A toy brand wants a recycling truck that a child can take apart, rebuild and fold by hand into a standing robot. It is for children of three and over who have outgrown plain push-along trucks but still play on the floor. A contract maker will produce it.

As a truck it must roll freely and carry a platform that the child raises. The platform stays level, stays where it is left, and holds a small toy figure. As a robot it has arms, legs and a head that move and stay in the pose they are given. The wheels come off and go back on with the plastic screwdriver packed in the set. The whole rear body pulls off by hand, so that other bodies of the range can take its place. There are no batteries.

This is a low-priced toy: cost comes before refinement, but nothing may break in ordinary rough play indoors. The maker is an injection moulder with hand assembly. Its moulds can have sliding cores but not unscrewing ones, and assembly staff work with simple hand tools.

| Need | Target or limit |
|---|---|
| Volume | 60,000 sets a year |
| Truck, platform down | at most 165 long, 90 wide, 115 mm high |
| Robot, standing unaided | at least 145 mm tall |
| Mass | at most 260 g |
| Platform | rises at least 30 mm with a 20 g figure; stays at two or more raised heights |
| Rear body | comes off with at most 30 N; stays on when the toy is lifted by it |
| Strength | 110 N pressed down on cab, rear body or lowered platform (EN 71-1) |
| Screwdriver, already tooled | fits a cross slot 8 mm long, 1.6 mm wide, 3 mm deep |

---

## What the brief really loads

The figure weighs 0.2 N, so play and the 110 N press decide the strength. Pressed over the front axle, each front wheel takes 55 N. Those wheels will sit on parts that also have to move, so the truck form must lock them. Every joint that sets a pose is worked by a child's hand and needs a click or friction that outweighs its limb.

## Which part of the truck becomes which limb

The cab is the chest, the cab's rear sides with the front arches are the arms, and the rear chassis is the legs. x runs back from the front axle and z up from the floor.

| Choice | Kept | Rejected | Why |
|---|---|---|---|
| Hips | under the back of the cab, x = 6 | halfway along the truck | Even in a 165 mm truck the leg is 76 mm and the robot 143 mm: too short |
| Knees | rigid | hinged | The straight leg gives the height already; a hinge adds a joint that must hold the robot up |
| Rear body, in robot form | taken off | left on the legs | It would tie the legs together and stand 61 mm out behind the heels |
| Shoulders | pull out 20 mm, then turn | pull out 10 mm | At 10 mm the arm's inner face is at 31 mm from the centre, and the door frames reach 31.4 |
| Lift | two-stage scissor | one-stage scissor | For 30 mm of rise, one stage lies 60 mm long when folded; two stages take 45 mm and leave room for a hose reel |

From hip to sole is 97 mm, and from hip to the raised head's crest 66 mm: 163 mm in all. The toe stands about 3 mm deeper than the heel. This leans the robot back some 6 degrees, because the cab's mass lies ahead of the hips.

## Arms that carry the front wheels

Each arm turns on a pin in a slide. The slide's 49 mm bar runs right through the torso, and with the arm out about 29 mm of it is still inside. The arm's inner face then stands at 41.0 mm and clears the mirror, at 39.1 mm, by 1.9 mm.

Pushed home, the arm closes over a 4.8 mm peg on the torso. If the peg alone took the wheel's 55 N, its hollow section of 15 mm² would see 3.7 MPa in shear.

## Wheels that a child can screw on

The wheel turns on a 9.5 mm hollow stub in a 9.8 mm hub. The play screw's flange seats on the stub's end, 0.2 mm clear of the hub, so the wheel cannot be clamped however hard the screw is turned. With the tyre bearing on its outer edge, the stub's root sees 55 N × 12.4 mm / 64 mm³ = 11 MPa. A press to one side can nearly double that, against about 40 MPa at yield; the root's sharp corner needs a radius before release.

A full internal thread would need an unscrewing core. Two straight cores that meet can form 0.8 of a turn, and that is enough for a screw of 2.5 mm pitch that seats in about two turns. The longer grille screw holds cab, grille and bumper. It gets five turns, split between the torso halves so that each half draws sideways. Its 4.8 mm head takes the play screws' slot, 8 × 1.6 × 3 mm, and keeps 1.8 mm under it. A 3 mm head has room only for a shallow slot that tapers from 8.2 to 6.6 mm, and the set's 8 mm blade would enter that by just 0.2 mm. The taller head stands 1.4 mm ahead of the grille's frame, so it meets a wall first and passes the bump through its seat to the torso.

## A platform that comes down again

Links of 15 and 19.5 mm arms swing from 13 to 50 degrees, so the rise is 2 × 34.5 × (sin 50° − sin 13°) = 37 mm. Toothed tongues under the lower slider hold it at 18, 29 and 37 mm. Both flanks of each tooth slope at 35 degrees, so a push lowers the platform from any height.

The price of short links shows at the top: pivot and slider are then only 25 mm apart, and the platform overhangs the slider by 42 mm. Pressed at that end, dry ABS could jam, so pins and slider tracks get toy-grade silicone grease. Folded, the links' round ends lie on runners, which take the press off the pins.

## What holds each pose

The masses and holding values are estimates, to be tested.

| Axis | Needs | Holds |
|---|---|---|
| Hip, every 22.5° | truck lifted by its cab, 156 g at 60 mm on two hips: 46 mN m each | 180 mN m |
| Shoulder, every 36° | 15 g arm at 42 mm: 6 mN m | 55 mN m |
| Arm slide | 19 g: 0.2 N | 7 N |
| Head hatch | 4 g at 10 mm: 0.4 mN m | 150 mN m |
| Head turn | upright axis, almost none | 20 mN m, by an O-ring |
| Lift | 39 g with the figure: 0.4 N | 4 N |
| Rear body | 150 g lifted by it: 1.5 N | 23 N |

The clicks are moulded fingers. The hip's is 1.5 mm thick and bends about 0.8 mm over 15 mm, roughly 1 % strain. The head hangs under a roof hatch that turns over; a head that slid up would need a separate lid.

## Moulds and materials

60,000 sets a year call for moulds. ABS suits the shells, springs and pins, and it cements to itself. There are 57 mouldings of 35 shapes. Main walls are 1.8 mm, cored from the hidden side.

| Pieces | Material | Mould |
|---|---|---|
| Core halves, arms, shins, shin covers (2 each) | ABS | drawn sideways; an extra slide for each arm's wrist |
| Thighs (2) | ABS | straight; one shape serves both sides |
| Cab | ABS | drawn along the truck, two slides for the doors |
| Waist, grille, glazing, visor insert, head halves, fists (2), roof lamps (2) | ABS | straight |
| Headlamps (2) | ABS | split along the peg |
| Hatch, arm windows (2), rims (4) | ABS | two slides each |
| Shoulder slides (2), shoulder pins (2) | ABS | end cores for the bores |
| Deck, equipment body | ABS | two side slides |
| Platform | ABS | four slides, for the openings between its posts |
| Lift base, link frames (2), link bars (2), pivot caps (2) | ABS | straight |
| Inner links (2) | ABS | split through their pins |
| Play screws (6), grille screw | ABS | split along the axis; slides for cross and core |
| Tyres (4) | PP | straight; snap claws |

Bought parts are ten 2.6 × 8 and three 2.2 × 6.5 mm steel tapping screws, and one 4 × 1.5 mm O-ring.

## Putting it together, and taking it apart

1. Snap rims into tyres, close the head round the hatch's neck, and screw each thigh into its shin.
2. Close the torso halves on slides, hips and hatch with four screws.
3. Screw the arms to their pins and snap in the windows, which hide the screws.
4. Add waist, cab and grille, and drive the one grille screw. Fit the wheels.
5. Build and grease the scissor, drop it into its base, and screw that to the equipment body, whose posts lock the pivot in. Add the deck and press it onto the legs.

To make the robot, the child pulls the rear body off and the arms out, then swings the legs down and turns the hatch over.

## Check against the brief

| Target | Verdict |
|---|---|
| Truck size | Met: 147 × 78 × 101 mm |
| Rolling | Free as drawn, with 0.3 mm of play on the stub; to be tested |
| Robot height | Met: about 163 mm; standing unaided to be tested |
| Mass | Estimated at 200 to 230 g; to be weighed |
| Platform | Met on rise, 37 mm, and on heights, three; equal links keep it level, but for play in the pins; holding to be tested |
| Rear body | Estimated at 23 N to pull off, against 1.5 N when the toy is lifted by it; both to be tested |
| Other bodies | Need the deck's four studs; no other body is in the model yet |
| 110 N press | To be tested; only the stub and peg are worked out here; the cab's roof, arm slides and folded lift must follow before release |
| Rough play | Not shown; drops to be tested, on the 8 mm mirrors above all |
| Screwdriver | Met for all six play screws and for the grille screw |
| Volume | Suits moulding throughout |
| Low price | Not costed; 57 mouldings and much hand assembly are the risk, so moulds and labour must be priced before release |

Weak spots, all still open:

- The lift depends on its grease. Pressed at the platform's front end from full height, it may need 10 N. The push must be worked out for worn grease; if it jams, the links must grow or the overhang shrink.
- The hatch turns only with both arms out; the brand must be asked if a child will manage that.
- Loose play screws are small parts. A child can undo the grille screw too, and then the screw, the grille and the bumper are three more. The box must carry the warning for children under three, and the brand must be asked if it accepts these loose parts.

design.py (build123d, millimetres) builds the pieces and their assembly, and ends with product, the parts list, where each made piece names the folder of its shop programs. Its other words: bodies: what moves as one, the first standing still; joins: how the copies of a body hold; joints: a tree, each at 0 in the pose drawn; after: joints that move first; holds_by: the pair that keeps a setting, or hand, or load; lifted: off the floor for this move; stops: copies that meet at the end of a range; loops: pins that close a linkage; followers: pushed along until they touch; rolls: how it runs on the floor; order: each copy with the way it comes from, and how far; show: about six seconds of the product at work; comes_out: pulls right out; along: threaded on before the wire is fixed; limbs: a latch, tab or flap that bends as part of its piece; carries: the load of its use; yearly: how many are made in a year; spec: the ratings, loads, sizes and flows of such a product; drives: what moves each axis; tools: tool points with their payload. Part 1 of 3:

FILE: design.py
"""Take-apart recycling truck with a scissor lift, which folds into a robot.

x runs from the front axle to the tail, y across and z up; the truck's left side is -y.
The cab is the chest, the rear cab sides and front arches are the arms, the rear chassis is the legs.
An outline is a list of corners, (u, v) or (u, v, radius): (y, z) seen along X, (x, z) along Y, (x, y) along Z.
"""

import functools
import math

from build123d import *


# Moulding and fits
WALL = 1.8
DRAFT = 1.0  # degrees
FINE_DRAFT = 0.6  # degrees, on deep faces and ribs
PLAY = 0.3  # between pieces that pass each other
SLIP = 0.1  # round a piece that is laid in
RUN = 0.2  # a pin that turns freely is this much smaller than its hole
CEMENT = 0.1  # a peg that is solvent-cemented is this much smaller than its hole
LEAD = 0.4  # lead-in chamfers
COVE = 0.6  # rounds the floor of a hollow
RIB = 1.2
SLIT = 1.2  # frees a moulded spring

# Steel tapping screws: thread, length, head, head height, pilot hole, clearance hole, counterbore
SHELL_SCREW = dict(d=2.6, length=8, head=4.9, high=2.1, pilot=2.15, clear=2.9, sink=5.4)
SMALL_SCREW = dict(d=2.2, length=6.5, head=4.2, high=1.8, pilot=1.7, clear=2.5, sink=4.6)
BOSS_D, SINK_TUBE_D, SPIGOT, SINK_FLOOR, PILOT_L = 5.4, 8.0, 1.0, 1.8, 6.0

# Play screws
THREAD_D, THREAD_ROOT, PITCH, SHANK, SHANK_CORE = 6.5, 4.7, 2.5, 9.0, 2.2
THREAD_BORE = 7.0
GROOVE = [(THREAD_ROOT / 2, -0.4), (3.35, -0.9), (3.35, 0.9), (THREAD_ROOT / 2, 0.4)]
RIDGE = [(2.55, -0.48), (3.75, -1.08), (3.75, 0.9), (2.55, 0.3)]  # bears on the flank toward the tip
RIDGE_TURNS, RIDGE_START = 0.8, -SHANK + PITCH
FLANGE_D, FLANGE_H, HEX_FLATS, HEX_TOP, DOME_D, DOME_TOP = 13.6, 1.4, 10.0, 4.3, 9.4, 5.3
CROSS_L, CROSS_W, CROSS_DEPTH = 8.0, 1.6, 3.0
GRILLE_HEAD_D, GRILLE_HEAD_H = 9.4, 4.8  # the head is tall enough for the play screws' cross
GRILLE_SHANK, NUT_TURNS = 18.0, 5

# Wheels; depths are measured in from the rim's face
TYRE_R, WHEELBASE, FRONT_FACE, REAR_FACE = 16.0, 77.0, 36.8, 32.0
RIM_R, RIM_SEAT_R, RIM_WELL_R, STUB_D, HUB_BORE = 10.8, 9.25, 7.6, 9.5, 9.8
STUB_END, WELL_DEPTH, RIM_FLANGE, RIM_FLOOR = 5.6, 14.2, 1.9, 5.8
RIM_BARB_R, RIM_BARB_Z, RIM_BACK = 9.8, -7.0, -8.6
RIM_SECTION = [(RIM_R, -RIM_FLANGE), (RIM_R, 0, 0.4), (10.0, 0), (RIM_WELL_R + 0.2, -1.3, 0.8), (RIM_WELL_R - 0.1, -RIM_FLOOR, 0.4),
               (HUB_BORE / 2, -RIM_FLOOR), (HUB_BORE / 2 + 0.09, -13.95), (6.4, -13.95), (6.53, RIM_BACK, 0.4), (RIM_SEAT_R - 0.1, RIM_BACK),
               (RIM_BARB_R, RIM_BARB_Z - 0.3), (RIM_BARB_R, RIM_BARB_Z), (RIM_SEAT_R, RIM_BARB_Z + 0.02), (RIM_SEAT_R, -RIM_FLANGE - 0.08)]
RIM_NOTCHES, RIM_NOTCH = 8, [(7.6, -1.4), (10.1, -2.1), (10.1, 2.1), (7.6, 1.4)]
TYRE_W, TYRE_PARTING, TYRE_BORE_R, TYRE_SEAT = 12.4, -10.4, RIM_BARB_R + 0.15, -RIM_FLANGE - SLIP
TYRE_SECTION = [(RIM_R + SLIP, -0.2, 0.3), (14.5, -0.2, 1.6), (TYRE_R - 0.14, -1.8, 1.6), (TYRE_R, TYRE_PARTING), (TYRE_R - 0.2, -11.5, 1.2), (15.1, -TYRE_W),
                (14.1, -TYRE_W), (13.9, -2.6, 0.8), (12.2, -2.6), (11.6, -3.0), (TYRE_BORE_R, -3.0), (TYRE_BORE_R, TYRE_SEAT), (RIM_R + SLIP, TYRE_SEAT)]
TYRE_CLAWS, CLAW_HALF, CLAW_END = 4, 1.9, RIM_BARB_Z + RUN  # they snap over the rim's barb
CLAW = [(TYRE_BORE_R, -3.0), (RIM_SEAT_R + SLIP + 0.03, -5.6), (RIM_SEAT_R + SLIP, CLAW_END), (10.35, CLAW_END), (11.2, -2.6), (10.4, -2.6)]
TREADS, TREAD_W = 12, 1.3
TREAD_OUTER = [(13.0, 1), (13.1, -0.9), (14.3, -1.0), (15.2, -2.1), (15.3, -3.6), (17, -3.7), (17, 1)]
TREAD_CROWN = [(15.6, -3), (15.75, TYRE_PARTING - 1), (17, TYRE_PARTING - 1), (17, -3)]
TREAD_INNER = [(17, TYRE_PARTING - 0.2), (15.4, TYRE_PARTING - 0.3), (15.0, -13), (17, -13)]

# Cab
ROOF, CAB_HALF, DOOR_BACK, CAB_FLOOR, ROOF_R, PILLAR_R, PILLAR_TOP = 73.6, 31.0, -7.2, 25.3, 3.0, 6.5, 63.0
BOW_AXIS = 48.3  # the front is bowed about an upright axis at this x
SCREEN_FOOT, SCREEN_RAKE, BROW_Z = (-34.5, 20), 0.0425, 69.4  # the rake is in mm a mm
BOW_PROFILE = [SCREEN_FOOT, (SCREEN_FOOT[0] + SCREEN_RAKE * (BROW_Z - SCREEN_FOOT[1]), BROW_Z, 5), (-27.3, 72.9, 6), (-20, 74.8), (40, 74.8), (40, 20)]
SCREEN_PROFILE = [SCREEN_FOOT, (SCREEN_FOOT[0] + SCREEN_RAKE * (80 - SCREEN_FOOT[1]), 80), (40, 80), (40, 20)]
CAB_SECTION = [(-CAB_HALF, 15), (CAB_HALF, 15), (CAB_HALF, ROOF, ROOF_R), (-CAB_HALF, ROOF, ROOF_R)]
CAB_UNDERSIDE = [(-40, CAB_FLOOR + 0.2), (-24.9, CAB_FLOOR - 0.1), (-24.6, 30.4), (-17.8, 35.9, 22), (-6, 40.8), (-6, 10), (-40, 10)]
MULLION, STRIP_FOOT, STRIP_SUNK = 1.3, 59.6, 0.5
VISOR_EDGE = [(25.6, 61.6), (20.8, 61.6), (20.8, 65), (9.9, 65), (7.1, 61.3), (MULLION, 61.3)]
WINDSCREEN = [(MULLION, 42.6), (25.6, 42.3, 3.5), *VISOR_EDGE]
SUN_STRIP = [(MULLION, STRIP_FOOT), (25.6, STRIP_FOOT), *VISOR_EDGE]
BADGE, BADGE_PROUD = [(-4.6, 64.2, 0.6), (4.6, 64.2, 0.6), (6.9, 68.7, 0.6), (-6.9, 68.7, 0.6)], 0.8
VISOR_BACKING = [(-20, STRIP_FOOT + SLIP), (20, STRIP_FOOT + SLIP), (20, 66), (8.5, 66), (8.5, 68), (-8.5, 68), (-8.5, 66), (-20, 66)]
DOOR_WINDOW = [(-20.5, 44.3, 0.5), (-10.8, 48.3, 0.5), (-10.7, 66.9, 0.3), (-20.5, 66.9, 2.6)]
BEAD_W, BEAD_H = 1.2, 0.45  # frames round the side windows
GLASS, GLASS_INSET = 1.2, WALL + 0.1
GLAZING_SIDE = [(-36, 41.2), (-8.3, 40.7), (-8.3, 68.1), (-21.7, 67.8), (-23.5, STRIP_FOOT + 0.1), (-36, STRIP_FOOT - 0.2)]
TRIM_PEG_D, GLAZING_PEGS, VISOR_PEG, TRIM_PEG_END = 2.0, (46, 56), 62.7, -29.3
MIRROR, MIRROR_X, MIRROR_T, MIRROR_SWEEP = [(30, 62.0), (39.1, 61.8, 1.4), (39.1, 51, 10), (34, 44.1, 1.6), (30, 44)], -24.0, 2.3, 2.5
MIRROR_PLINTH, DOOR_EDGE_R = [(-25.9, 44.6, 0.6), (-22, 44.6, 0.6), (-22, 62.2, 0.6), (-25.9, 62.2, 0.6)], 0.8
WIPERS, WIPER_Z, WIPER_PROUD = (-6.3, 18.5), 43.5, 0.6  # their pivots, across the windscreen
WIPER = [(0.9, -0.7, 0.5), (0.9, 0.8), (1.5, 0.8), (1.5, 1.8), (-15, 1.8), (-15, 0.8), (-1.8, 0.8), (-0.9, -0.7, 0.5)]
ROOF_LAMP_DOME, HEADLAMP_DOME = (7.3, 0.9, 2.4), (7.6, 1.4, 3.2)  # diameter, height of the rim, height
LAMP_PEG_D, LAMP_PEG_L = 3.0, 3.0
POD = [(21, 61.8, 1.6), (CAB_HALF, 61.8, 1.6), (CAB_HALF, 72.6, 2.2), (21, 72.6, 1.6)]
POD_FRONT, POD_FLOOR, ROOF_LAMP = -32.3, -31.1, (26.0, 67.1)
HEADLAMP_BOX = [(19, CAB_FLOOR - 0.2), (33.7, CAB_FLOOR - 0.2, 0.8), (33.7, 39.8, 0.8), (19, 39.8)]
HEADLAMP_PLAN = [(-33.7, 18), (-32.2, 27.5, 22), (-28.8, 35), (-23.4, 35), (-23.5, 18)]
HEADLAMP_RECESS = [(21.9, 26.7, 0.4), (32.2, 26.7, 0.4), (32.2, 38.3, 0.4), (21.9, 38.3, 0.4)]
HEADLAMP, HEADLAMP_TURN = (-30.0, 27.5, 32.4), 20
NOSE_HALF, NOSE_FOOT, NOSE_TOP, NOSE_FRONT, NOSE_BACK, NOSE_BEVEL = 21.6, 22.0, 41.7, -35.5, -29.0, 1.5
GRILLE = [(-12.7, 24.8, 0.4), (12.7, 24.8, 0.4), (18.6, 33.4, 0.4), (18.5, 38.4, 0.4), (-18.5, 38.4, 0.4), (-18.6, 33.4, 0.4)]
GRILLE_FRAME, GRILLE_FRAME_W, GRILLE_FRONT, GRILLE_BACK, GRILLE_SEAT, GRILLE_Z = -36.6, 1.3, -35.3, -31.9, -33.2, 32.4
GRILLE_RING_D, GRILLE_RING_FRONT = 11.8, -35.9
LOUVRES, LOUVRE_FOOT, LOUVRE_PITCH, LOUVRE_STEP = 4, 25.0, 3.7, 0.6
TAB_FRONT, TAB_BACK, TAB_HALF, TAB_TOP = -30.3, -28.7, 8.0, 39.0
FINGER_NOTCH, NOTCH_FLOOR = [(-24, -7), (-28.9, -3.6, 4), (-28.9, 3.6, 4), (-24, 7)], 70.4

# Waist
BUMPER, BUMPER_FRONT = [(-19.2, 10.3, 1.6), (19.2, 10.3, 1.6), (19.2, 21.5, 1.6), (-19.2, 21.5, 1.6)], -33.9
BUMPER_PAD, BUMPER_PAD_FRONT = [(10.3, 11.8), (18.0, 11.8), (18.0, 19.8), (10.3, 19.8)], -35.1
BUMPER_STRIPS = [(12.2, 15.6), (16.0, 19.6)]

# Core of the torso
CORE_HALF, CORE_FRONT, CAB_BACK, CORE_FLOOR, ROOF_SEAM = 20.7, -26.0, 14.8, 10.5, -9.8
CORE_PROFILE = [(CORE_FRONT, CORE_FLOOR, 1), (CAB_BACK, CORE_FLOOR, 7), (CAB_BACK, ROOF, 0.4), (ROOF_SEAM, ROOF), (ROOF_SEAM, 71.3),
                (-21, 71.3, 3), (CORE_FRONT, 64, 3)]
CORE_SCREWS = [(-17.5, 19), (-17.5, 49.5), (-9, 42.5)]
WAIST_RIBS, WAIST_RIB_FRONT, WAIST_RIB_HALF = [(12.3, 13.8), (18.0, 19.5)], -28.4, 16.8
NUT_D, NUT_END = 10.4, GRILLE_SEAT + GRILLE_SHANK + 1.2
TENON_INNER, TENON_T, TENON_FOOT, TENON_TOP, TENON_END = 17.5, 2.0, 67.8, 71.65, -4.2  # the cab's two tenons reach under the core's roof
MORTISE_END, CAB_ROOF_END = TENON_END + 0.5, ROOF_SEAM - 0.15

# Hatch, and the head that hangs under it
NECK = (-6.0, 71.2)  # the axis that the hatch turns over on
HATCH_REACH, HATCH_HALF, HATCH_UNDER, HATCH_TOP, HATCH_PAD_TOP = 18.6, 12.15, 0.7, 2.3, 3.65
HATCH_PAD = [(-14, -10), (6.8, -10), (8.8, -8), (8.8, 8), (6.8, 10), (-14, 10)]
HATCH_PIN_D, HATCH_PIN_END, HATCH_LUG, LEDGE_HALF, LEDGE_BACK, HEAD_WAY_FLOOR = 3.0, 15.2, 2.7, 10.2, -22.4, 62.5
HATCH_TAB, HATCH_TAB_HALF, TAB_WAY, FINGER_NOSE, FINGER_FACE, FINGER_FOOT = 19.5, 1.6, 19.85, 18.9, 19.1, 68.0
NECK_D, COLLAR_D, COLLAR_T, NECK_CORE, CHIN, HEAD_WALL = 6.4, 7.8, 1.3, 2.0, 2.5, 1.5
RING_BORE, RING_CORD, RING_SEAT_D, RING_Z = 4.0, 1.5, 6.4, 3.85  # the O-ring that brakes the head is squeezed by a fifth
NECK_GROOVE = (-CHIN + SLIP, -CHIN - HEAD_WALL - SLIP)
HEAD = [(-5.6, 0), (5.6, 0), (7.6, 3.2), (7.6, 12.2), (4.8, 15.1), (-4.8, 15.1), (-7.6, 12.2), (-7.6, 3.2)]
HEAD_DEPTH, HEAD_BEVEL, HEAD_SCREW_Z = 6.2, 1.1, 8.5
EAR, EAR_DEPTH = [(7, 4.2), (9.5, 5.4), (9.5, 13.6), (8.2, 13.6), (7, 11)], 2.0
CREST, CREST_DEPTH = [(-1.1, 14), (1.1, 14), (1.1, 15.8), (-1.1, 15.8)], 3.0
EYE = [(0.7, 8.5), (4.6, 8.3), (5.7, 10.6), (0.7, 9.7)]
BROW = [(0, 10.4), (5.6, 11.5), (4.2, 13.3), (0, 12.3), (-4.2, 13.3), (-5.6, 11.5)]
MASK = [(-2.6, 1.6), (2.6, 1.6), (4.4, 6.2), (0, 7.6), (-4.4, 6.2)]

# Arms
ARM_INNER, FENDER_FACE, FENDER_BLEND, ARM_FOOT = CORE_HALF + PLAY, 34.0, 0.8, 8.3
ARM_PANEL = [(DOOR_BACK + 0.4, 36), (CAB_BACK, 36), (CAB_BACK, ROOF), (DOOR_BACK + 0.4, ROOF)]
WRIST_X, WRIST_Y, WRIST_Z, WRIST_D, WRIST_L = -23.0, 27.0, 16.4, 4.0, 4.7
FENDER_ROOT = [(WRIST_X, ARM_FOOT), (19.6, ARM_FOOT), (19.6, 32, 4), (16.4, 40.4, 3), (-5.8, 40.4, 4), (-17.6, 35.5, 22), (WRIST_X, 30, 1.5)]
FENDER_EDGE = [(-22.3, 8.7), (18.8, 8.7), (18.8, 29.7, 2), (14.8, 36.1, 1), (-4.4, 36.5, 3), (-15.5, 33.2, 20), (-22.3, 27.3, 1)]
FRONT_ARCH = [(-18.3, 0), (16.9, 0), (16.9, 34.6, 17.5), (-18.3, 34.6, 17.5)]
FENDER_HOLLOW = [(-21.5, 10), (0, 10), (0, 27.5), (17.8, 27.5), (17.8, 31.6), (15.2, 38.6), (-5.5, 38.6), (-16.6, 34.0), (-21.5, 29.2)]
PANE_X, PANE_Z, PANE_W, PANE_H, PANE_T, PANE_FLOOR = 5.2, 57.8, 13.0, 18.8, 1.3, 29.2
PANE_WEB, PANE_CATCH, PANE_LEG_T, PANE_LEG_HALF, PANE_LEG_L, PANE_BARB = 2.0, 8.3, 1.1, 1.75, 5.5, 0.45
ARM_LEAD, ARM_PEG, ARM_PEG_D, ARM_PEG_END = 0.8, (-10, 15), 5.0, 26.0  # pushed home, an arm is locked on a peg of the core
FIST = [(-5.9, -7.1, 1.4), (5.9, -7.1, 1.4), (5.9, 7.1, 1.4), (-5.9, 7.1, 1.4)]
FIST_L, FINGER_L, KNUCKLE_L, FINGER_HALF = 7.3, 8.0, 9.0, 2.35
KNUCKLE = [(-6.2, -7.2, 1.3), (-2.6, -7.2, 1.0), (-2.6, 7.2, 1.0), (-6.2, 7.2, 1.3)]

# Shoulders: each arm turns on a pin in the barrel of a slide, whose bar runs right through the core.
# Slide and guide are measured for the left side, with x from the shoulder's axis; turned end for end they serve the right
SHOULDER, SHOULDER_PULL, SHOULDER_CLICKS, SHOULDER_FACE = (4.0, PANE_Z), 20.0, 10, PANE_FLOOR - PANE_WEB
SHOULDER_D, SHOULDER_PIN_L, STAR_R, STAR_ROOT, STAR_T = 9.2, 17.0, 5.6, 4.4, 3.0
SHOULDER_BOSS_D, SHOULDER_BOSS_H, KEY_W = 6.6, 2.2, 1.6
SHOULDER_SCREW_SEAT, STAR_Y = SHOULDER_FACE - SHOULDER_BOSS_H + 1.5, SHOULDER_FACE - SHOULDER_PIN_L
BARREL_R, BARREL_FROM, BARREL_TO = 6.4, STAR_Y + STAR_T + SLIP, SHOULDER_FACE - 0.05
CRANK_FACE, CRANK_TOP, CRANK_WALL, CRANK_WEB = 20.2, 56.0, 2.5, 2.8
SLIDE_INNER, SLIDE_OUTER, SLIDE_FOOT, SLIDE_TOP, SLIDE_END, SLIDE_WALL, SLIDE_WEB = 0.9, 7.9, 36.8, 46.8, 28.8, 2.2, 3.6
CHANNEL_FOOT, CHANNEL_TOP, STOP_FOOT = SLIDE_FOOT + SLIDE_WALL, SLIDE_TOP - SLIDE_WALL, 41.2
GUIDE_RAIL, GUIDE_T, RAIL_NOSE = 3.0, 1.6, 2.8  # the tall rail stands out of the core by its nose, to lengthen the guide
CLICK_UNDER, CLICK_TOP, CLICK_ROOT, CLICK_POST, CLICK_TIP = 49.2, 51.5, 6.0, 3.0, BARREL_FROM - 1.1
LATCH_Y, LATCH_DEPTH, LATCH_UNDER, LATCH_FROM, LATCH_TO = -1.6, 1.0, 34.2, 1.9, 6.9
LATCH_BACK = [(LATCH_Y - LATCH_DEPTH - 0.15, SLIDE_FOOT - 0.15), (-CORE_HALF, SLIDE_FOOT - 0.35)]

# Legs; the thigh is measured from the hip
HIP, HIP_D, HIP_R, HIP_SHOULDER_D = (6.0, 23.0), 9.0, 9.0, 13.0
HIP_RANGE, CLICKS, RATCHET_R, RATCHET_ROOT, RATCHET_W = 90, 4, 10.2, 9.1, 3.0
PAWL_FACE, PAWL_T, PAWL_HALF, PAWL_NOSE_R, PAWL_NOSE_L = 10.5, 1.5, 6.0, 0.6, 3.5
THIGH_INNER, THIGH_OUTER, THIGH_HALF, KNEE, TONGUE_HALF, TONGUE_END = 2.3, 15.0, 11.2, 40.4, 6.5, 53.5
THIGH_SIDE = [(-HIP_R, -HIP_R, HIP_R - 0.1), (14.5, -HIP_R), (17, -THIGH_HALF), (KNEE, -THIGH_HALF), (KNEE, -TONGUE_HALF), (TONGUE_END, -TONGUE_HALF, 2),
              (TONGUE_END, TONGUE_HALF, 2), (KNEE, TONGUE_HALF), (KNEE, THIGH_HALF), (17, THIGH_HALF), (14.5, HIP_R), (-HIP_R, HIP_R, HIP_R - 0.1)]
THIGH_SECTION = [(5, -13), (5, 13), (-9.2, 13), (-THIGH_OUTER, 6.8), (-THIGH_OUTER, -6.8), (-9.2, -13)]
TANK_FROM, TANK_BANDS, BAND_W, BAND_H = 23.6, (25.0, 38.3), 1.3, 0.45
TANK_SECTION = [(-9, -7.7), (-9, 7.7), (-18.4, 7.4, 1.2), (-21, 5.0, 1.2), (-21, -5.0, 1.2), (-18.4, -7.4, 1.2)]
SHIN_INNER, SHIN_SPLIT, SHIN_OUTER, SHIN_FRONT, SOLE, SHIN_TOP = 0.4, 9.0, 26.0, HIP[0] + KNEE + SLIP, 102.8, 39.6
SHIN_FOOT = 10.4
SHIN_KNEE = [(51, SHIN_TOP), (SHIN_FRONT, 36.2), (SHIN_FRONT, 11.9), (50, SHIN_FOOT)]
SHIN_SIDE = [*SHIN_KNEE, (SOLE, SHIN_FOOT, 1), (SOLE, 34.6, 1), (99.4, 34.6), (94.3, SHIN_TOP, 1)]
FOOT_HALF = 17.0  # toe and heel reach so far out; the toe leans the robot back over the middle of its soles
FOOT_SIDE = [*SHIN_KNEE, (91, SHIN_FOOT), (96.5, 6.5, 2), (106, 6.5, 1), (105.5, 11.5, 2), (SOLE, 16), (SOLE, SHIN_TOP, 1)]
SHIN_SECTION = [(0, 3), (0, 45), (-SHIN_OUTER, 36.9), (-SHIN_OUTER, 12.1)]
SHIN_PLAN = [(40, 0), (40, -15.4), (54.6, -30), (110, -30), (110, 0)]
REAR_ARCH = [(59.8, 0), (94, 0), (94, 28.6, 0.6), (88, 33.7, 0.6), (65.7, 33.7, 0.6), (59.8, 28.4, 0.6)]
ARCH_RIM, ARCH_FACE = [(55.8, 12.2, 1.2), (96.2, 12.2, 1.2), (96.2, 30.3, 1.2), (89.7, 36.3, 1.2), (63.9, 36.3, 1.2), (55.8, 29.6, 1.2)], 29.0
ARCH_BEAD_W, ARCH_BEAD_H = 1.3, 0.9  # round the root of the rim
TUBES, TUBE_D, TUBE_BORE, TUBE_END = [(99.1, 27.1), (99.1, 17.1)], 6.5, 3.5, 30.3
SHIN_SCREWS = [(53.5, HIP[1]), (90, HIP[1])]
CHEEK_END = 56.4  # two ribs of the shin hold the thigh's tongue so far
DECK_STUDS = {"front": (64, -1), "tail": (89, 1)}  # x, and the way that the barb faces
STUD_W, STUD_INNER, STUD_TIP, STUD_LEAD = 6.0, SHIN_SPLIT + 0.15, 27.6, 1.5
STUD_BARB, BARB_INNER, CATCH_UNDER, CATCH_TOP, CATCH_T, CATCH_END = 0.65, 12.7, 32.0, 36.6, 1.5, 15.0
DECK_RESTS, DECK_RIB_Y, DECK_AWAY = [(54.5, 13), (97, 13)], 21.5, 90
THIGH_REST, THIGH_TOP = [(23.5, -8.5, 2), (30.5, -8.5, 2), (30.5, 8.5, 2), (23.5, 8.5, 2)], HIP[1] + THIGH_HALF

# Deck
DECK_HALF, DECK_TOP, DECK_UNDER = 29.0, 48.6, SHIN_TOP + PLAY
DECK_SIDE = [(17.9, DECK_TOP), (18.6, 44.5, 8), (20.9, DECK_UNDER), (94.9, DECK_UNDER), (99.9, 35), (106.8, 35), (106.9, 39.3), (104.6, DECK_TOP)]
DECK_PLAN = [(10, -DECK_HALF), (105, -DECK_HALF), (108, -26.2), (108, 26.2), (105, DECK_HALF), (10, DECK_HALF)]
DECK_HOLLOW = [(19.7, 50), (20.3, 45), (22, DECK_UNDER + WALL), (95.6, DECK_UNDER + WALL), (100.6, 36.8), (102.8, 36.8), (103.1, 50)]
TAIL_HALF, TAIL_BACK, TAIL_FOOT = 27.2, 106.7, 25.3
PANEL_FOOT, PANEL_TOP, PANEL_HEIGHTS = DECK_UNDER + 0.1, 44.9, (0.7, 0.7, 1.3)
DECK_PANELS = [[(26.6, PANEL_FOOT), (40.3, PANEL_FOOT), (37.4, PANEL_TOP), (29.4, PANEL_TOP)],
               [(47.6, PANEL_FOOT), (63.3, PANEL_FOOT), (59.8, PANEL_TOP), (50.5, PANEL_TOP)],
               [(74.6, PANEL_FOOT), (94.95, PANEL_FOOT), (99.95, 35.1), (102.6, 35.1), (102.6, 39.5), (100.2, 45.3), (77.7, 45.3)]]
BODY_SCREWS, BODY_WELL_D, LIFT_SCREWS, LIFT_BOSS_L = (49.5, 80), 14.8, (62, 92), 5.0

# Equipment body: each tier is (front, back, half width, front corner radius, back corner radius)
BODY_LIP, LIP_TOP, LUG_FOOT = (15.6, 109.0, 31.0, 6.0, 2.0), 50.2, 42.0
BODY_LUG = [(99.8, 49), (102.4, LUG_FOOT), (112, LUG_FOOT), (112, 49)]
BODY_LOCKERS = (16.3, 108.2, 30.4, 5.6, 1.6)
LOCKERS = [[(10, 49), (49.3, 49), (49.1, 58.4, 0.6), (35.5, 58.2, 1), (26.6, 55, 1), (10, 55)], [(60.3, 49), (112, 49), (112, 58.6), (60.5, 58.6, 0.6)]]
BODY_TIER, WELL_FLOOR = (17.1, 107.4, 29.6, 5.2, 1.6), 62.4
WELL_HALF, SIDE_WALL, BENCH_HALF, BENCH_FOOT = 20.1, 22.3, 28.1, 60.0
TIER_SECTION = [(-32, 40), (32, 40), (32, WELL_FLOOR - 0.4), (21, WELL_FLOOR), (21, 70), (-21, 70), (-21, WELL_FLOOR), (-32, WELL_FLOOR - 0.4)]
SIDE_WALL_PROFILE = [(18.2, 58), (107.2, 58), (106.9, 75, 6), (18.5, 75, 6)]
COPING_W, COPING_H = 1.4, 0.6
BENCHES = [(18.6, 49.7, 4.5, 0.8, 67.0, 70.4), (61.6, 106.3, 0.8, 2.0, 64.9, 68.6)]  # from, to, corner radii, height at the edge and at the wall
POSTS, POST_L, POST_TOP = (27.1, 91.7), 4.6, 73.5
STEP, STEP_END = [(21.5, 66), (24.8, 66), (24.8, 69.0, 0.5), (21.5, 70.8)], 103.3  # behind the rear post
LADDER_FROM, LADDER_TO, RUNGS, RUNG_PITCH, RUNG_W = 31.0, 48.9, 6, 2.8, 0.9
LADDER_RAIL = [(23.5, 66), (27.5, 66), (27.5, 68.35), (26.4, 69.0), (23.5, 69.1)]  # filled up behind, for the slide
SIDE_REEL, SIDE_REEL_AT = dict(r=4.7, flange=5.4, coils=11, pitch=2.05), (76.6, 21.9, 66.2)
FRONT_REEL, FRONT_REEL_AT = dict(r=6.0, flange=7.3, coils=12, pitch=1.7), (29.3, 0, 67.6)
REEL_STAND, BACK_WALL = (19.5, 39.0, 67.8), (104.0, 106.2, 68.5)  # from, to, top

# Scissor lift; the links stand at FOLDED to RAISED degrees
SHORT_ARM, LONG_ARM, LINK_R, FOLDED, RAISED = 15.0, 19.5, 3.25, 13, 50
LIFT_X, LIFT_Z = 73.5, 76.4  # the middle of the folded scissor
INNER_HALF, BAR_INNER, BAR_OUTER, RAIL_INNER, PIN_END = 8.15, 8.4, 11.3, 11.55, 13.6
LINK_PIN_D, END_PIN_D = 4.2, 3.2
END_PIN_WAY = (END_PIN_D + RUN) / 2  # half the height of the way that an end pin runs in
LINK_NOSE, CROSS_BAR_FROM, CROSS_PEG_AT, CROSS_PEG_D, CROSS_PEG_L = 22.2, 18.9, 20.2, 2.0, 1.7
LINK_BAR = [(LONG_ARM + LINK_R, -LINK_R, LINK_R - 0.05), (LONG_ARM + LINK_R, LINK_R, LINK_R - 0.05), (-17.4, LINK_R, 3), (-LINK_NOSE, 1.3, 1.5),
            (-LINK_NOSE, -1.3, 1.5), (-17.4, -LINK_R, 3)]
BASE_FROM, BASE_TO, BASE_HALF, BASE_TOP, BASE_NOSE, ENTRY, RUNNER = 39.6, 97.5, 15.8, 72.0, 66.5, 5.2, (4.8, 7.3)
DETENT_ROOT, DETENT_TIP, DETENT_INNER, DETENT_OUTER, DETENT_FLARE, DETENT_T = 42.0, 67.4, 8.5, 11.5, 12.7, 3.0
DETENT_CLICKS, DETENT_FLANK, DETENT_CREST_R = (29, 40, RAISED), 35, 0.5  # the links' angle at each click; the teeth's slope and crest
PLATFORM, PLATFORM_UNDER, RAIL_UNDER, RAIL_TOP, RAILING_LEAN = (25.4, 105.4, 19.2), 87.5, 98.3, 100.6, 2.2
RAILING_T, RAILING_POSTS, RAILING_PITCH, RAILING_POST_W, RAIL_PROUD, SILL_INSET = 2.1, 7, 12.85, 3.4, 0.5, 0.7
SKIRTS, SKIRT_HALF, SKIRT_FOOT, GROOVE_HALF, GROOVE_FROM = [(38.7, 75.8), (89.6, 99.0)], 15.5, 81.3, 13.9, 40.6
CAP_T, CAP_Y = 2.3, 12.65
LEDGE_AHEAD, LEDGE_BEHIND, FLOOR_TIE, WINDOW_R = 1.0, 3.0, 4.5, 1.5  # the slider's ledge ends so far past its way


def turned(length, degrees):
    return length * math.cos(math.radians(degrees)), length * math.sin(math.radians(degrees))


def taper(depth, degrees):
    return depth * math.tan(math.radians(degrees))


SHORT_X, SHORT_Z = turned(SHORT_ARM, FOLDED)
LONG_X, LONG_Z = turned(LONG_ARM, FOLDED)
LOWER_CROSS, UPPER_CROSS = LIFT_Z - SHORT_Z, LIFT_Z + SHORT_Z
BASE_PIN_Z, TOP_PIN_Z = LOWER_CROSS - LONG_Z, UPPER_CROSS + LONG_Z
PIVOT_X, SLIDER_X = LIFT_X + LONG_X, LIFT_X - LONG_X
SLIDER_RAISED_X = PIVOT_X - 2 * turned(LONG_ARM, RAISED)[0]
PIN_ROOF, PIN_LEDGE = BASE_PIN_Z + END_PIN_WAY, TOP_PIN_Z - END_PIN_WAY
PIVOT_ENTRY = PIVOT_X - ENTRY - END_PIN_D / 2 - RUN
SLIDER_ROOF, PIVOT_ROOF = (x - ENTRY + END_PIN_D / 2 + RUN for x in (SLIDER_X, PIVOT_X))
WINDOW_FROM, WINDOW_TO, WINDOW_INNER, WINDOW_TOP = SLIDER_X - LEDGE_AHEAD, SLIDER_RAISED_X + LEDGE_BEHIND, RAIL_INNER - 0.2, PLATFORM_UNDER + WALL + 0.5
HATCH_WAY = HATCH_HALF + 0.25
TONGUE_FIT = TONGUE_HALF - taper(SHIN_SPLIT - THIGH_INNER, FINE_DRAFT)
LIFT_SCREW_SEAT = WELL_FLOOR - LIFT_BOSS_L - SINK_FLOOR
ADD, CUT, KEEP = Mode.ADD, Mode.SUBTRACT, Mode.INTERSECT


# Sketches and drafted features


def plane(axis, level):
    origin, across, normal = {"X": ((level, 0, 0), (0, 1, 0), (1, 0, 0)), "Y": ((0, level, 0), (1, 0, 0), (0, -1, 0)),
                              "Z": ((0, 0, level), (1, 0, 0), (0, 0, 1))}[axis]
    return Plane(origin, across, normal)


def rect(u0, u1, v0, v1, r=0):
    return [(u0, v0, r), (u1, v0, r), (u1, v1, r), (u0, v1, r)]


def outline(corners, inset=0):
    """The face inside the corners, its sides moved in by inset and its corners rounded."""
    points = [Vector(*c[:2]) for c in corners]
    sense = math.copysign(1, sum(a.cross(b).Z for a, b in zip(points, points[1:] + points[:1])))
    runs = []
    for k, corner in enumerate(corners):
        come, go = (points[k] - points[k - 1]).normalized(), (points[(k + 1) % len(points)] - points[k]).normalized()
        turn = math.atan2(come.cross(go).Z * sense, come.dot(go))
        inward = Vector(0, 0, sense).cross(come + go).normalized()
        tip = points[k] + inward * (inset / math.cos(turn / 2))
        radius = corner[2] - inset * math.copysign(1, turn) if len(corner) > 2 and corner[2] else 0
        reach, sag = radius * math.tan(abs(turn) / 2), math.copysign(radius * (1 / math.cos(turn / 2) - 1), turn)
        runs.append([tip - come * reach, tip + inward * sag, tip + go * reach] if radius > 0.15 else [tip])
    edges = []
    for before, run in zip(runs[-1:] + runs, runs):
        edges += [Edge.make_line(before[-1], run[0])] + ([Edge.make_three_point_arc(*run)] if len(run) > 1 else [])
    return Face(Wire(edges))


def prism(axis, corners, start, end, slope=DRAFT, inset=0, bevel=0, edge=0):
    """An outline extruded along an axis from start to end, narrowing by its draft, with the far edges bevelled or rounded."""
    foot, way = plane(axis, start), (plane(axis, end).origin - plane(axis, start).origin).normalized()
    with BuildPart() as part:
        extrude(foot * outline(corners, inset), abs(end - start), way)
        if slope:
            draft([f for f in part.faces() if abs(f.normal_at().dot(way)) < 0.5], Plane(foot.origin, z_dir=way), slope)
        far = part.faces().sort_by(Axis((0, 0, 0), way))[-1].edges()
        if bevel:
            chamfer(far, bevel)
        if edge:
            fillet(far, edge)
    return part.part


def rod(axis, at, d, start, end, slope=DRAFT, lead=0, mouth=0):
    """A round pin that narrows from start to end; lead chamfers its tip, and mouth flares its root."""
    length, foot = abs(end - start), plane(axis, start)
    tip = d / 2 - taper(length, slope)
    root = [(d / 2 + mouth, 0), (d / 2, mouth)] if mouth else [(d / 2, 0)]
    nose = [(tip, length - lead), (tip - lead, length)] if lead else [(tip, length)]
    with BuildPart() as part:
        revolve(Plane.XZ * outline([(0, 0), *root, *nose, (0, length)]), Axis.Z)
    way = plane(axis, end).origin - foot.origin
    return Plane(foot.from_local_coords(at), foot.x_dir, way.normalized()) * part.part


def both(solid):
    return [solid, solid.mirror(Plane.XZ)]


def pad(*sizes, mode=ADD, twin=False, **options):
    """Adds a drafted extrusion to the part that is being built; twin repeats it on the other side of y = 0."""
    add(both(prism(*sizes, **options)) if twin else prism(*sizes, **options), mode=mode)


def boss(*sizes, mode=ADD, twin=False, **options):
    add(both(rod(*sizes, **options)) if twin else rod(*sizes, **options), mode=mode)


pocket = functools.partial(pad, mode=CUT)
trim = functools.partial(pad, mode=KEEP, slope=0)
bore = functools.partial(boss, mode=CUT)


def helical(section, turns):
    """A section (radius, height) swept along the play thread's helix, from z = 0 up."""
    path = Wire([Edge.make_helix(PITCH, PITCH * turns, section[0][0])])
    return Solid.sweep(Plane.XZ * outline(section), path, is_frenet=True)


def threaded_bore(seat, top, bottom):
    """The bore for a play screw whose head bears at seat."""
    # Straight cores form only one open turn of thread; its flank bears 13 MPa when the screw is forced with 0.35 N m
    middle = RIDGE_START + PITCH * RIDGE_TURNS / 2
    for end in (top, bottom):
        add(seat * rod("Z", (0, 0), THREAD_BORE, middle, end, -FINE_DRAFT), mode=CUT)
    add(seat * Pos(Z=RIDGE_START) * helical(RIDGE, RIDGE_TURNS))


def wheel_place(x, face, side):
    return Plane((x, side * face, TYRE_R), (0, 0, 1), (0, side, 0)).location


def stub_seat(x, face, side):
    return wheel_place(x, face, side) * Pos(Z=-STUB_END)


def axle_stub(seat):
    root = STUB_END - WELL_DEPTH
    add(seat * rod("Z", (0, 0), STUB_D + 2 * taper(-root, FINE_DRAFT), root - 0.5, 0, FINE_DRAFT, lead=0.25))
    threaded_bore(seat, 0, root - WALL - 0.2)


GRILLE_SCREW_SEAT = Plane((GRILLE_SEAT, 0, GRILLE_Z), (0, 0, 1), (-1, 0, 0)).location
BODY_SCREW_SEATS = [Pos(x, 0, DECK_TOP - WALL) * Rot(X=180) for x in BODY_SCREWS]


# Screws and wheels


def make_tapping_screw(size):
    r, head = size["d"] / 2, size["head"] / 2
    with BuildPart() as screw:
        section = [(0, -size["length"]), (0.25, -size["length"]), (r, 0.8 * size["d"] - size["length"]), (r, 0), (head, 0), (head, size["high"], 1), (0, size["high"])]
        revolve(Plane.XZ * outline(section), Axis.Z)
        cross_recess(size["high"], size["d"], 0.6, 1.2)
    return screw.part


def cross_recess(top, length, width, depth):
    with BuildSketch(Plane.XY.offset(top)) as cross:
        Rectangle(length, width)
        Rectangle(width, length)
    extrude(cross.sketch, -depth, mode=CUT)


def threaded_shank(length):
    with BuildPart() as shank:
        boss("Z", (0, 0), THREAD_D, 0, -length, 0, lead=0.8)
        for turn in range(-1, math.ceil(length / PITCH)):
            add(Pos(Z=turn * PITCH - length) * helical(GROOVE, 1), mode=CUT)
    return shank.part


def make_play_screw():
    with BuildPart() as screw:
        add(threaded_shank(SHANK))
        r = FLANGE_D / 2
        flange = [(0, 0), (THREAD_BORE / 2, 0), (r, taper(r - THREAD_BORE / 2, 2)), (r, FLANGE_H - 0.1, 0.3), (0, FLANGE_H + 0.3)]
        revolve(Plane.XZ * outline(flange), Axis.Z)
        corners = [(*turned(HEX_FLATS / math.sqrt(3), 60 * k), 0.5) for k in range(6)]
        pad("Z", corners, FLANGE_H - 0.2, HEX_TOP, edge=0.25)
        dome = [(0, HEX_TOP), (DOME_D / 2, HEX_TOP), (DOME_D / 2 - 0.3, DOME_TOP - 0.4, 0.4), (2, DOME_TOP, 8), (0, DOME_TOP)]
        revolve(Plane.XZ * outline(dome), Axis.Z)
        cross_recess(DOME_TOP, CROSS_L, CROSS_W, CROSS_DEPTH)
        bore("Z", (0, 0), SHANK_CORE, -SHANK, 0.5)
    return screw.part


def make_grille_screw():
    with BuildPart() as screw:
        add(threaded_shank(GRILLE_SHANK))
        boss("Z", (0, 0), GRILLE_HEAD_D, 0, GRILLE_HEAD_H, 0)
        fillet(screw.edges().sort_by(Axis.Z)[-1], 0.3)
        cross_recess(GRILLE_HEAD_H, CROSS_L, CROSS_W, CROSS_DEPTH)
        bore("Z", (0, 0), SHANK_CORE + 0.2, -GRILLE_SHANK, -0.3, FINE_DRAFT)
    return screw.part


def make_rim():
    with BuildPart() as rim:
        revolve(Plane.XZ * outline(RIM_SECTION), Axis.Z)
        notch = prism("Z", RIM_NOTCH, 0.1, -1.05, 12)
        with PolarLocations(0, RIM_NOTCHES):
            add(notch, mode=CUT)
    return rim.part


def make_tyre():
    with BuildPart() as tyre:
        revolve(Plane.XZ * outline(TYRE_SECTION), Axis.Z)
        notches = [prism("Y", run, -TREAD_W / 2, TREAD_W / 2, 0) for run in (TREAD_OUTER, TREAD_CROWN, TREAD_INNER)]
        with PolarLocations(0, TREADS, 5):
            add(notches, mode=CUT)
        claw = revolve(Plane.XZ * outline(CLAW), Axis.Z, mode=Mode.PRIVATE) & prism("Z", rect(8, 12, -CLAW_HALF, CLAW_HALF), -2, -7)
        with PolarLocations(0, TYRE_CLAWS):
            add(claw)
    return tyre.part


# Cab


def bow(inset, profile=BOW_PROFILE):
    """All that lies behind the cab's bowed front."""
    upright = Axis((BOW_AXIS, 0, 0), (0, 0, 1))
    with BuildPart() as front:
        revolve((Plane.XZ * outline(profile, inset)).rotate(upright, -50), upright, 100)
    return front.part


def cab_width(inset):
    return prism("X", CAB_SECTION, DOOR_BACK, -40, FINE_DRAFT, inset)


def pillared(inset, foot, top):
    """The cab between two heights, with its rounded corner pillars."""
    with BuildPart() as body:
        add(bow(inset, SCREEN_PROFILE))
        add(cab_width(inset), mode=KEEP)
        trim("Y", [(-40, foot + 0.4), (0, foot), (0, top), (-40, top)], -40, 40)
        fillet([e for e in body.edges() if e.center().X < -20 and abs(e.tangent_at(0.5).Z) > 0.9], PILLAR_R - inset)
    return body.part


def headlamp_floor(depth):
    """All that lies in front of the slanted floor of a headlamp's recess, sunk by depth."""
    run, rise = turned(9, HEADLAMP_TURN)
    x, y = HEADLAMP[0] + depth, HEADLAMP[1]
    return prism("Z", [(x - rise, y - run), (x + rise, y + run), (-40, y + run), (-40, y - run)], 20, 45, 0)


@functools.cache
def cab_body(inset):
    """The cab's skin; with an inset, the room inside it."""
    with BuildPart() as body:
        add(bow(inset))
        add(cab_width(inset), mode=KEEP)
        trim("Z", rect(-40, 0, -40, 40), PILLAR_TOP, 80)
        add(pillared(inset, CAB_FLOOR - 1, PILLAR_TOP))
        with BuildPart(mode=Mode.PRIVATE) as pod:
            pad("X", POD, DOOR_BACK, POD_FLOOR + WALL if inset else POD_FRONT, FINE_DRAFT, inset, edge=0 if inset else 0.6)
        add(both(pod.part))
        with BuildPart(mode=Mode.PRIVATE) as lamp_box:
            if inset:
                pad("X", rect(21.9, 28.8, 26.9, 38), -22, -36)
                add(headlamp_floor(WALL), mode=CUT)
            else:
                pad("X", HEADLAMP_BOX, -23, -36)
                trim("Z", HEADLAMP_PLAN, 20, 45)
        add(both(lamp_box.part))
        if not inset:
            pocket("Y", CAB_UNDERSIDE, -40, 40, 0)
        pad("X", rect(-NOSE_HALF, NOSE_HALF, NOSE_FOOT, NOSE_TOP, 2.6), NOSE_BACK, NOSE_FRONT + inset, inset=inset, bevel=0 if inset else NOSE_BEVEL)
    return body.part


def roof_ways():
    """The cab's roof is open over the hatch and the core, with a notch for a fingernail in front."""
    front, seam = NECK[0] - HATCH_REACH - PLAY, CAB_ROOF_END
    side = [(front, HATCH_WAY, 1), (seam, HATCH_WAY + 0.16), (seam, ARM_INNER - 0.1), (0, ARM_INNER)]
    return [prism("Z", side + [(c[0], -c[1], *c[2:]) for c in side[::-1]], 70, 77, 0), prism("Z", FINGER_NOTCH, 69.8, 77, 0)]

def make_cab():
    with BuildPart() as cab:
        add(cab_body(0))
        pad("Y", DOOR_WINDOW, 30, CAB_HALF + BEAD_H - 0.1, 0, -BEAD_W, edge=0.3, twin=True)
        blade = prism("X", MIRROR, -MIRROR_T / 2, MIRROR_T / 2, 0)
        blade = blade.fillet(0.8, [e for e in blade.edges() if abs(e.center().X) > 1 and e.center().Y > 30.5])
        add(both(Pos(MIRROR_X) * blade.rotate(Axis((0, CAB_HALF, 0), (0, 0, 1)), MIRROR_SWEEP)))
        pad("Y", MIRROR_PLINTH, CAB_HALF - 2, CAB_HALF + 0.4, 0, edge=0.3, twin=True)
        add(cab_body(WALL), mode=CUT)
        add(roof_ways(), mode=CUT)
        # The fingernail notch has a floor; the doors' back edges are rounded, which also leads the arms home
        add(prism("X", rect(-7.5, 7.5, NOTCH_FLOOR - 1.3, NOTCH_FLOOR), NECK[0] - HATCH_TAB - 0.5, -32, -FINE_DRAFT) & bow(WALL / 2))
        x, y, r = DOOR_BACK, CAB_HALF, DOOR_EDGE_R
        add(both(prism("Z", rect(x - r, x + 1, y - r, y + 1), 38, ROOF, 0) - rod("Z", (x - r, y - r), 2 * r - 0.04, 38, ROOF, 0)), mode=CUT)
        pocket("Y", DOOR_WINDOW, 28, 33, 0, twin=True)
        pocket("X", WINDSCREEN, -36, -25, 0, twin=True)
        pocket("X", BADGE, -36, -28, 0)
        # Lamp recesses, each with a hole for the lamp's peg
        pocket("X", POD, POD_FRONT - 1, POD_FLOOR, 2, 1.0, twin=True)
        add(both(prism("X", HEADLAMP_RECESS, -35, -27) & headlamp_floor(0)), mode=CUT)
        bore("X", ROOF_LAMP, LAMP_PEG_D, POD_FLOOR - 1, -27, 0, twin=True)
        bore("X", HEADLAMP[1:], LAMP_PEG_D, -33, -26, 0, twin=True)
        # Framed seat of the grille
        pad("X", GRILLE, NOSE_FRONT + 1, GRILLE_FRAME, 4, -GRILLE_FRAME_W, edge=0.4)
        pad("X", GRILLE, NOSE_FRONT + 1.5, TAB_FRONT, inset=-1.5)
        pocket("X", GRILLE, GRILLE_FRAME, GRILLE_BACK)
        bore("X", (0, GRILLE_Z), THREAD_BORE, GRILLE_BACK, TAB_FRONT, 0)
        pocket("X", rect(-TAB_HALF - PLAY, TAB_HALF + PLAY, 20, 26), TAB_FRONT, NOSE_BACK + 1, 0)
        # Ledges that stop the hatch either way up
        pad("X", rect(LEDGE_HALF, HATCH_WAY + 1.4, NECK[1] - HATCH_UNDER + 0.02, NECK[1] + HATCH_UNDER - 0.02), -26.4, LEDGE_BACK, FINE_DRAFT, twin=True)
        # Two ribs under the roof end in tenons, which keep the cab from nodding on its screw
        with BuildPart(mode=Mode.PRIVATE) as rib:
            pad("X", rect(TENON_INNER, TENON_INNER + TENON_T, TENON_FOOT, ROOF - 1.2), TENON_END, -32, -FINE_DRAFT)
            seam, tip = CAB_ROOF_END, TENON_END - 1
            trim("Y", [(-34, 60), (TENON_END, 60), (TENON_END, TENON_TOP - 0.7), (tip, TENON_TOP), (seam, TENON_TOP + 0.05), (seam, 80), (-34, 80)], 10, 30)
            add(bow(WALL / 2), mode=KEEP)
        add(both(rib.part))
        for z in (*GLAZING_PEGS, VISOR_PEG):
            boss("X", (0, z), TRIM_PEG_D - CEMENT, -32, TRIM_PEG_END, 0, lead=0.3)
    return cab.part


def make_glazing():
    with BuildPart() as glazing:
        add(pillared(GLASS_INSET, 38, 69))
        trim("Y", GLAZING_SIDE, -40, 40)
        add(pillared(GLASS_INSET + GLASS, 37, 69), mode=CUT)
        pocket("X", rect(-20, 20, 60, 70), -36, -20, 0)
        skin = bow(GLASS_INSET - WIPER_PROUD, SCREEN_PROFILE) - bow(GLASS_INSET + GLASS / 2, SCREEN_PROFILE)
        for y in WIPERS:
            add(Pos(0, y, WIPER_Z) * prism("X", WIPER, -36, -25, 0) & skin)
        for z in GLAZING_PEGS:
            bore("X", (0, z), TRIM_PEG_D, -34, -28, 0)
    return glazing.part


def make_visor_insert():
    with BuildPart() as insert:
        add(bow(GLASS_INSET) & prism("X", VISOR_BACKING, -36, -22, 0))
        add(both(bow(STRIP_SUNK) & prism("X", SUN_STRIP, -36, -22, 0, SLIP)))
        add(bow(-BADGE_PROUD) & prism("X", BADGE, -36, -22, 0, SLIP))
        add(bow(GLASS_INSET + GLASS), mode=CUT)
        bore("X", (0, VISOR_PEG), TRIM_PEG_D, -34, -28, 0)
    return insert.part


def make_grille():
    with BuildPart() as grille:
        pad("X", GRILLE, GRILLE_BACK, GRILLE_FRONT - 1, inset=0.15)
        steps = [(GRILLE_FRONT + way * LOUVRE_STEP / 2, LOUVRE_FOOT + k * LOUVRE_PITCH - way * 0.05) for k in range(LOUVRES + 1) for way in (1, -1)]
        trim("Y", [(0, 20), (steps[1][0], 20), *steps[1:-1], (0, 45)], -20, 20)
        pocket("X", GRILLE, GRILLE_BACK, GRILLE_FRONT + 1.6, inset=1.4)
        boss("X", (0, GRILLE_Z), GRILLE_RING_D, GRILLE_FRONT + 1, GRILLE_RING_FRONT, lead=0.2)
        pad("X", rect(-6.4, 6.4, 26, 38), GRILLE_BACK, GRILLE_FRONT + 1, 0)
        bore("X", (0, GRILLE_Z), GRILLE_HEAD_D + 0.6, GRILLE_FRONT - 1, GRILLE_SEAT)
        bore("X", (0, GRILLE_Z), THREAD_BORE, GRILLE_SEAT, GRILLE_BACK, 0)
    return grille.part


def lamp_dome(d, rim, high):
    r = d / 2
    with BuildPart() as dome:
        with BuildSketch(Plane.XY):
            with BuildLine():
                Polyline((-high, 0), (0, 0), (0, r), (-rim, r - 0.1))
                TangentArc((-high, 0), (-rim, r - 0.1), tangent=(0, 1))
            make_face()
        revolve(axis=Axis.X)
    return dome.part


def make_roof_lamp():
    with BuildPart() as lamp:
        add(lamp_dome(*ROOF_LAMP_DOME))
        boss("X", (0, 0), LAMP_PEG_D - CEMENT, 0, LAMP_PEG_L, 0, lead=LEAD)
    return lamp.part


def make_headlamp():
    with BuildPart() as lamp:
        add(lamp_dome(*HEADLAMP_DOME), rotation=(0, 0, -HEADLAMP_TURN))
        boss("X", (0, 0), LAMP_PEG_D - CEMENT, -1, LAMP_PEG_L, 0, lead=LEAD)
    return lamp.part


def waist_rooms():
    """The hollow of the bumper, and the gap in its top behind the tab"""
    return [prism("X", BUMPER, CORE_FRONT, BUMPER_FRONT + WALL, inset=WALL, edge=COVE),
            prism("X", rect(-TAB_HALF - 1, TAB_HALF + 1, 18, 23), CORE_FRONT, TAB_BACK)]


def make_waist():
    with BuildPart() as waist:
        pad("X", BUMPER, CORE_FRONT, BUMPER_FRONT, edge=0.8)
        pad("X", BUMPER_PAD, BUMPER_FRONT + 0.5, BUMPER_PAD_FRONT, 4, bevel=0.5, twin=True)
        for foot, top in BUMPER_STRIPS:
            pad("X", rect(18, 19.5, foot, top), CORE_FRONT, BUMPER_FRONT + 1.9, twin=True)
        # The grille screw passes through this tab
        pad("X", [(-TAB_HALF, 20), (TAB_HALF, 20), (TAB_HALF, TAB_TOP, 5), (-TAB_HALF, TAB_TOP, 5)], TAB_BACK, TAB_FRONT)
        bore("X", (0, GRILLE_Z), THREAD_BORE, TAB_FRONT, TAB_BACK, 0)
        add(waist_rooms(), mode=CUT)
    return waist.part


# Core of the torso


def core_rooms():
    """The hollow of the left half, and the ways of the head, the hatch's tabs and the thighs through its walls."""
    front, back, finger, tab = CORE_FRONT - 2, CAB_BACK - WALL - 0.05, NECK[0] + FINGER_FACE, NECK[0] + TAB_WAY
    head_way = [(front, HEAD_WAY_FLOOR), (back, HEAD_WAY_FLOOR), (back, 65), (finger, 66), (finger, ROOF + 2), (front, ROOF + 2)]
    return [prism("Y", CORE_PROFILE, 0, WALL - CORE_HALF, FINE_DRAFT, WALL, edge=COVE),
            prism("Y", head_way, 0, -HATCH_WAY, FINE_DRAFT),
            prism("Y", [(back - 0.4, 63.5), (tab, 66), (tab, ROOF + 2), (back - 0.4, ROOF + 2)], 0, -HATCH_TAB_HALF - 1, FINE_DRAFT),
            prism("Y", rect(HIP[0] - HIP_R - 0.02, CAB_BACK + 2, CORE_FLOOR - 2, HIP[1] + HIP_R + 0.02), 0, -THIGH_OUTER - PLAY, FINE_DRAFT)]


def finger_slits():
    """They free the top of the back wall, from the wall under it and from the other half."""
    return [prism("Y", rect(CAB_BACK - 3, CAB_BACK + 1, FINGER_FOOT - SLIT, FINGER_FOOT), 0, -HATCH_WAY, FINE_DRAFT, -0.1),
            prism("Y", rect(CAB_BACK - 3, CAB_BACK + 1, FINGER_FOOT, ROOF + 1), 0, -SLIP, 0)]


def core_pockets():
    """Open to the outside: the hollow beside the grille screw's nut, the mortise for the cab's tenon, and the window that the hip pawl's nose is formed through."""
    face = HIP[0] - PAWL_FACE - 0.16
    mortise = [(CORE_FRONT, TENON_FOOT - 0.35), (MORTISE_END, TENON_FOOT - SLIP), (MORTISE_END, TENON_TOP + SLIP), (CORE_FRONT, TENON_TOP + SLIP)]
    return [prism("Y", rect(CORE_FRONT + WALL, NUT_END, GRILLE_Z - 3.6, GRILLE_Z + 3.6, 0.8), -CORE_HALF, -NUT_D / 2, FINE_DRAFT),
            prism("Y", mortise, PLAY - TENON_INNER, -CORE_HALF, -FINE_DRAFT),
            prism("Y", rect(face, face + 3.4, HIP[1] - 2, HIP[1] + 2), -CORE_HALF, -THIGH_INNER - PAWL_NOSE_L, FINE_DRAFT)]


def vee(x, z, root, face, radius):
    """A right-angled nose or notch in front of (x, z), from its flanks at face to its apex at root."""
    return [(x - face, z - face + root), (x - root, z, radius), (x - face, z + face - root)]


@functools.cache
def core_half():
    inner = WALL - CORE_HALF
    with BuildPart() as core:
        pad("Y", CORE_PROFILE, 0, -CORE_HALF, FINE_DRAFT, edge=0.4)
        add(core_rooms(), mode=CUT)
        for foot, top in WAIST_RIBS:
            pad("Y", rect(WAIST_RIB_FRONT, CORE_FRONT + 1, foot, top), 0, -WAIST_RIB_HALF, FINE_DRAFT)
        add(rod("X", (0, GRILLE_Z), NUT_D, TAB_BACK - 1, CORE_FRONT + 2, 0) & prism("Y", rect(TAB_BACK, CORE_FRONT + 1, 20, 45), 0, -8))
        pad("Y", rect(CORE_FRONT + 1, NUT_END + WALL, GRILLE_Z - 5.5, GRILLE_Z + 5.5, 0.8), inner - 0.5, 0, FINE_DRAFT)
        # Back of the mortise, and bearing of the hatch
        back = prism("Y", rect(CORE_FRONT, MORTISE_END + WALL, TENON_FOOT - 2, ROOF), inner - 0.5, -HATCH_PIN_END - SLIP)
        add(back & prism("Y", CORE_PROFILE, 0, -CORE_HALF, FINE_DRAFT, WALL / 2))
        pad("Y", rect(NECK[0] - HATCH_LUG, NECK[0] + HATCH_LUG, NECK[1] - HATCH_LUG, NECK[1] + 1.2, 0.8), -HATCH_PIN_END - 1, -HATCH_WAY)
        bore("Y", NECK, HATCH_PIN_D, -HATCH_WAY, -HATCH_PIN_END - SLIP, 0, mouth=0.2)
        # The top of the back wall is slit to a finger; the hatch's tabs click past its nose, either way up
        x, z = NECK
        pad("Y", [(x + TAB_WAY + 0.15, z - 1.25), (x + FINGER_NOSE, z, 0.3), (x + TAB_WAY + 0.15, z + 1.25)], 0, -HATCH_TAB_HALF - 1.1, 0)
        add(finger_slits(), mode=CUT)
        # The arm comes home on a pointed peg, and rests on two pads
        boss("Y", ARM_PEG, ARM_PEG_D + 2.6, -CORE_HALF, -ARM_INNER, 0)
        boss("Y", ARM_PEG, ARM_PEG_D - RUN, -ARM_INNER, -ARM_PEG_END, FINE_DRAFT, lead=1.6)
        bore("Y", ARM_PEG, 2.0, inner, 2.4 - ARM_PEG_END)
        pad("Y", rect(SHOULDER[0] - 4, SHOULDER[0] + 4, ROOF - WALL, ROOF - 0.8), -CORE_HALF, -ARM_INNER, 0)
        # Journal of the hip, and the tubes of the other screws
        boss("Y", HIP, HIP_SHOULDER_D, inner - 0.5, -THIGH_OUTER - SLIP)
        boss("Y", HIP, HIP_D - RUN, -THIGH_OUTER - SLIP, 0, FINE_DRAFT, lead=0.25)
        for at in CORE_SCREWS:
            boss("Y", at, SINK_TUBE_D + 0.5, inner - 0.5, 0, FINE_DRAFT)
        # Spring finger whose nose clicks into the thigh's ratchet
        face = HIP[0] - PAWL_FACE
        pad("Y", rect(face - PAWL_T, face, HIP[1] - PAWL_HALF, HIP[1] + PAWL_HALF), -THIGH_INNER, inner - 0.5, -FINE_DRAFT)
        add(core_pockets(), mode=CUT)
        pad("Y", vee(*HIP, RATCHET_ROOT + 0.05, PAWL_FACE + 0.3, PAWL_NOSE_R), -THIGH_INNER, -THIGH_INNER - PAWL_NOSE_L, -FINE_DRAFT)
    return core.part


def split_nut(side):
    """Half of the grille screw's thread."""
    add(GRILLE_SCREW_SEAT * rod("Z", (0, 0), THREAD_BORE, 0, GRILLE_SEAT - NUT_END, 0), mode=CUT)
    first = Pos(Z=-GRILLE_SHANK) if side > 0 else Rot(Z=180) * Pos(Z=PITCH / 2 - GRILLE_SHANK)
    half_turn = Rot(Z=-18) * Pos(Z=-PITCH / 20) * helical(RIDGE, 0.6)
    for k in range(NUT_TURNS):
        add(GRILLE_SCREW_SEAT * Pos(Z=k * PITCH) * first * half_turn & prism("Y", rect(TAB_BACK, 0, 20, 45), 0, side * 8, 0))


def slide_place(side):
    return Pos(SHOULDER[0]) * Rot(Z=90 + 90 * side)


def slide_ways(side):
    """Through the side wall: the way of this side's slide with its crank and barrel, and the way of the other slide's bar."""
    inner, outer, foot, sill = SLIDE_INNER - SLIP, SLIDE_OUTER + SLIP, SLIDE_FOOT - SLIP, CLICK_UNDER - 0.5
    front, top = -BARREL_R - 0.4, SHOULDER[1] + BARREL_R + 0.4
    ways = [(inner, foot), (outer, foot), (outer, top, 5.8), (front, top, 5.8), (front, sill, 4), (inner, sill)], rect(-outer, -inner, foot, SLIDE_TOP + SLIP)
    return [slide_place(side) * prism("Y", way, -CORE_HALF, WALL - CORE_HALF, 0) for way in ways]
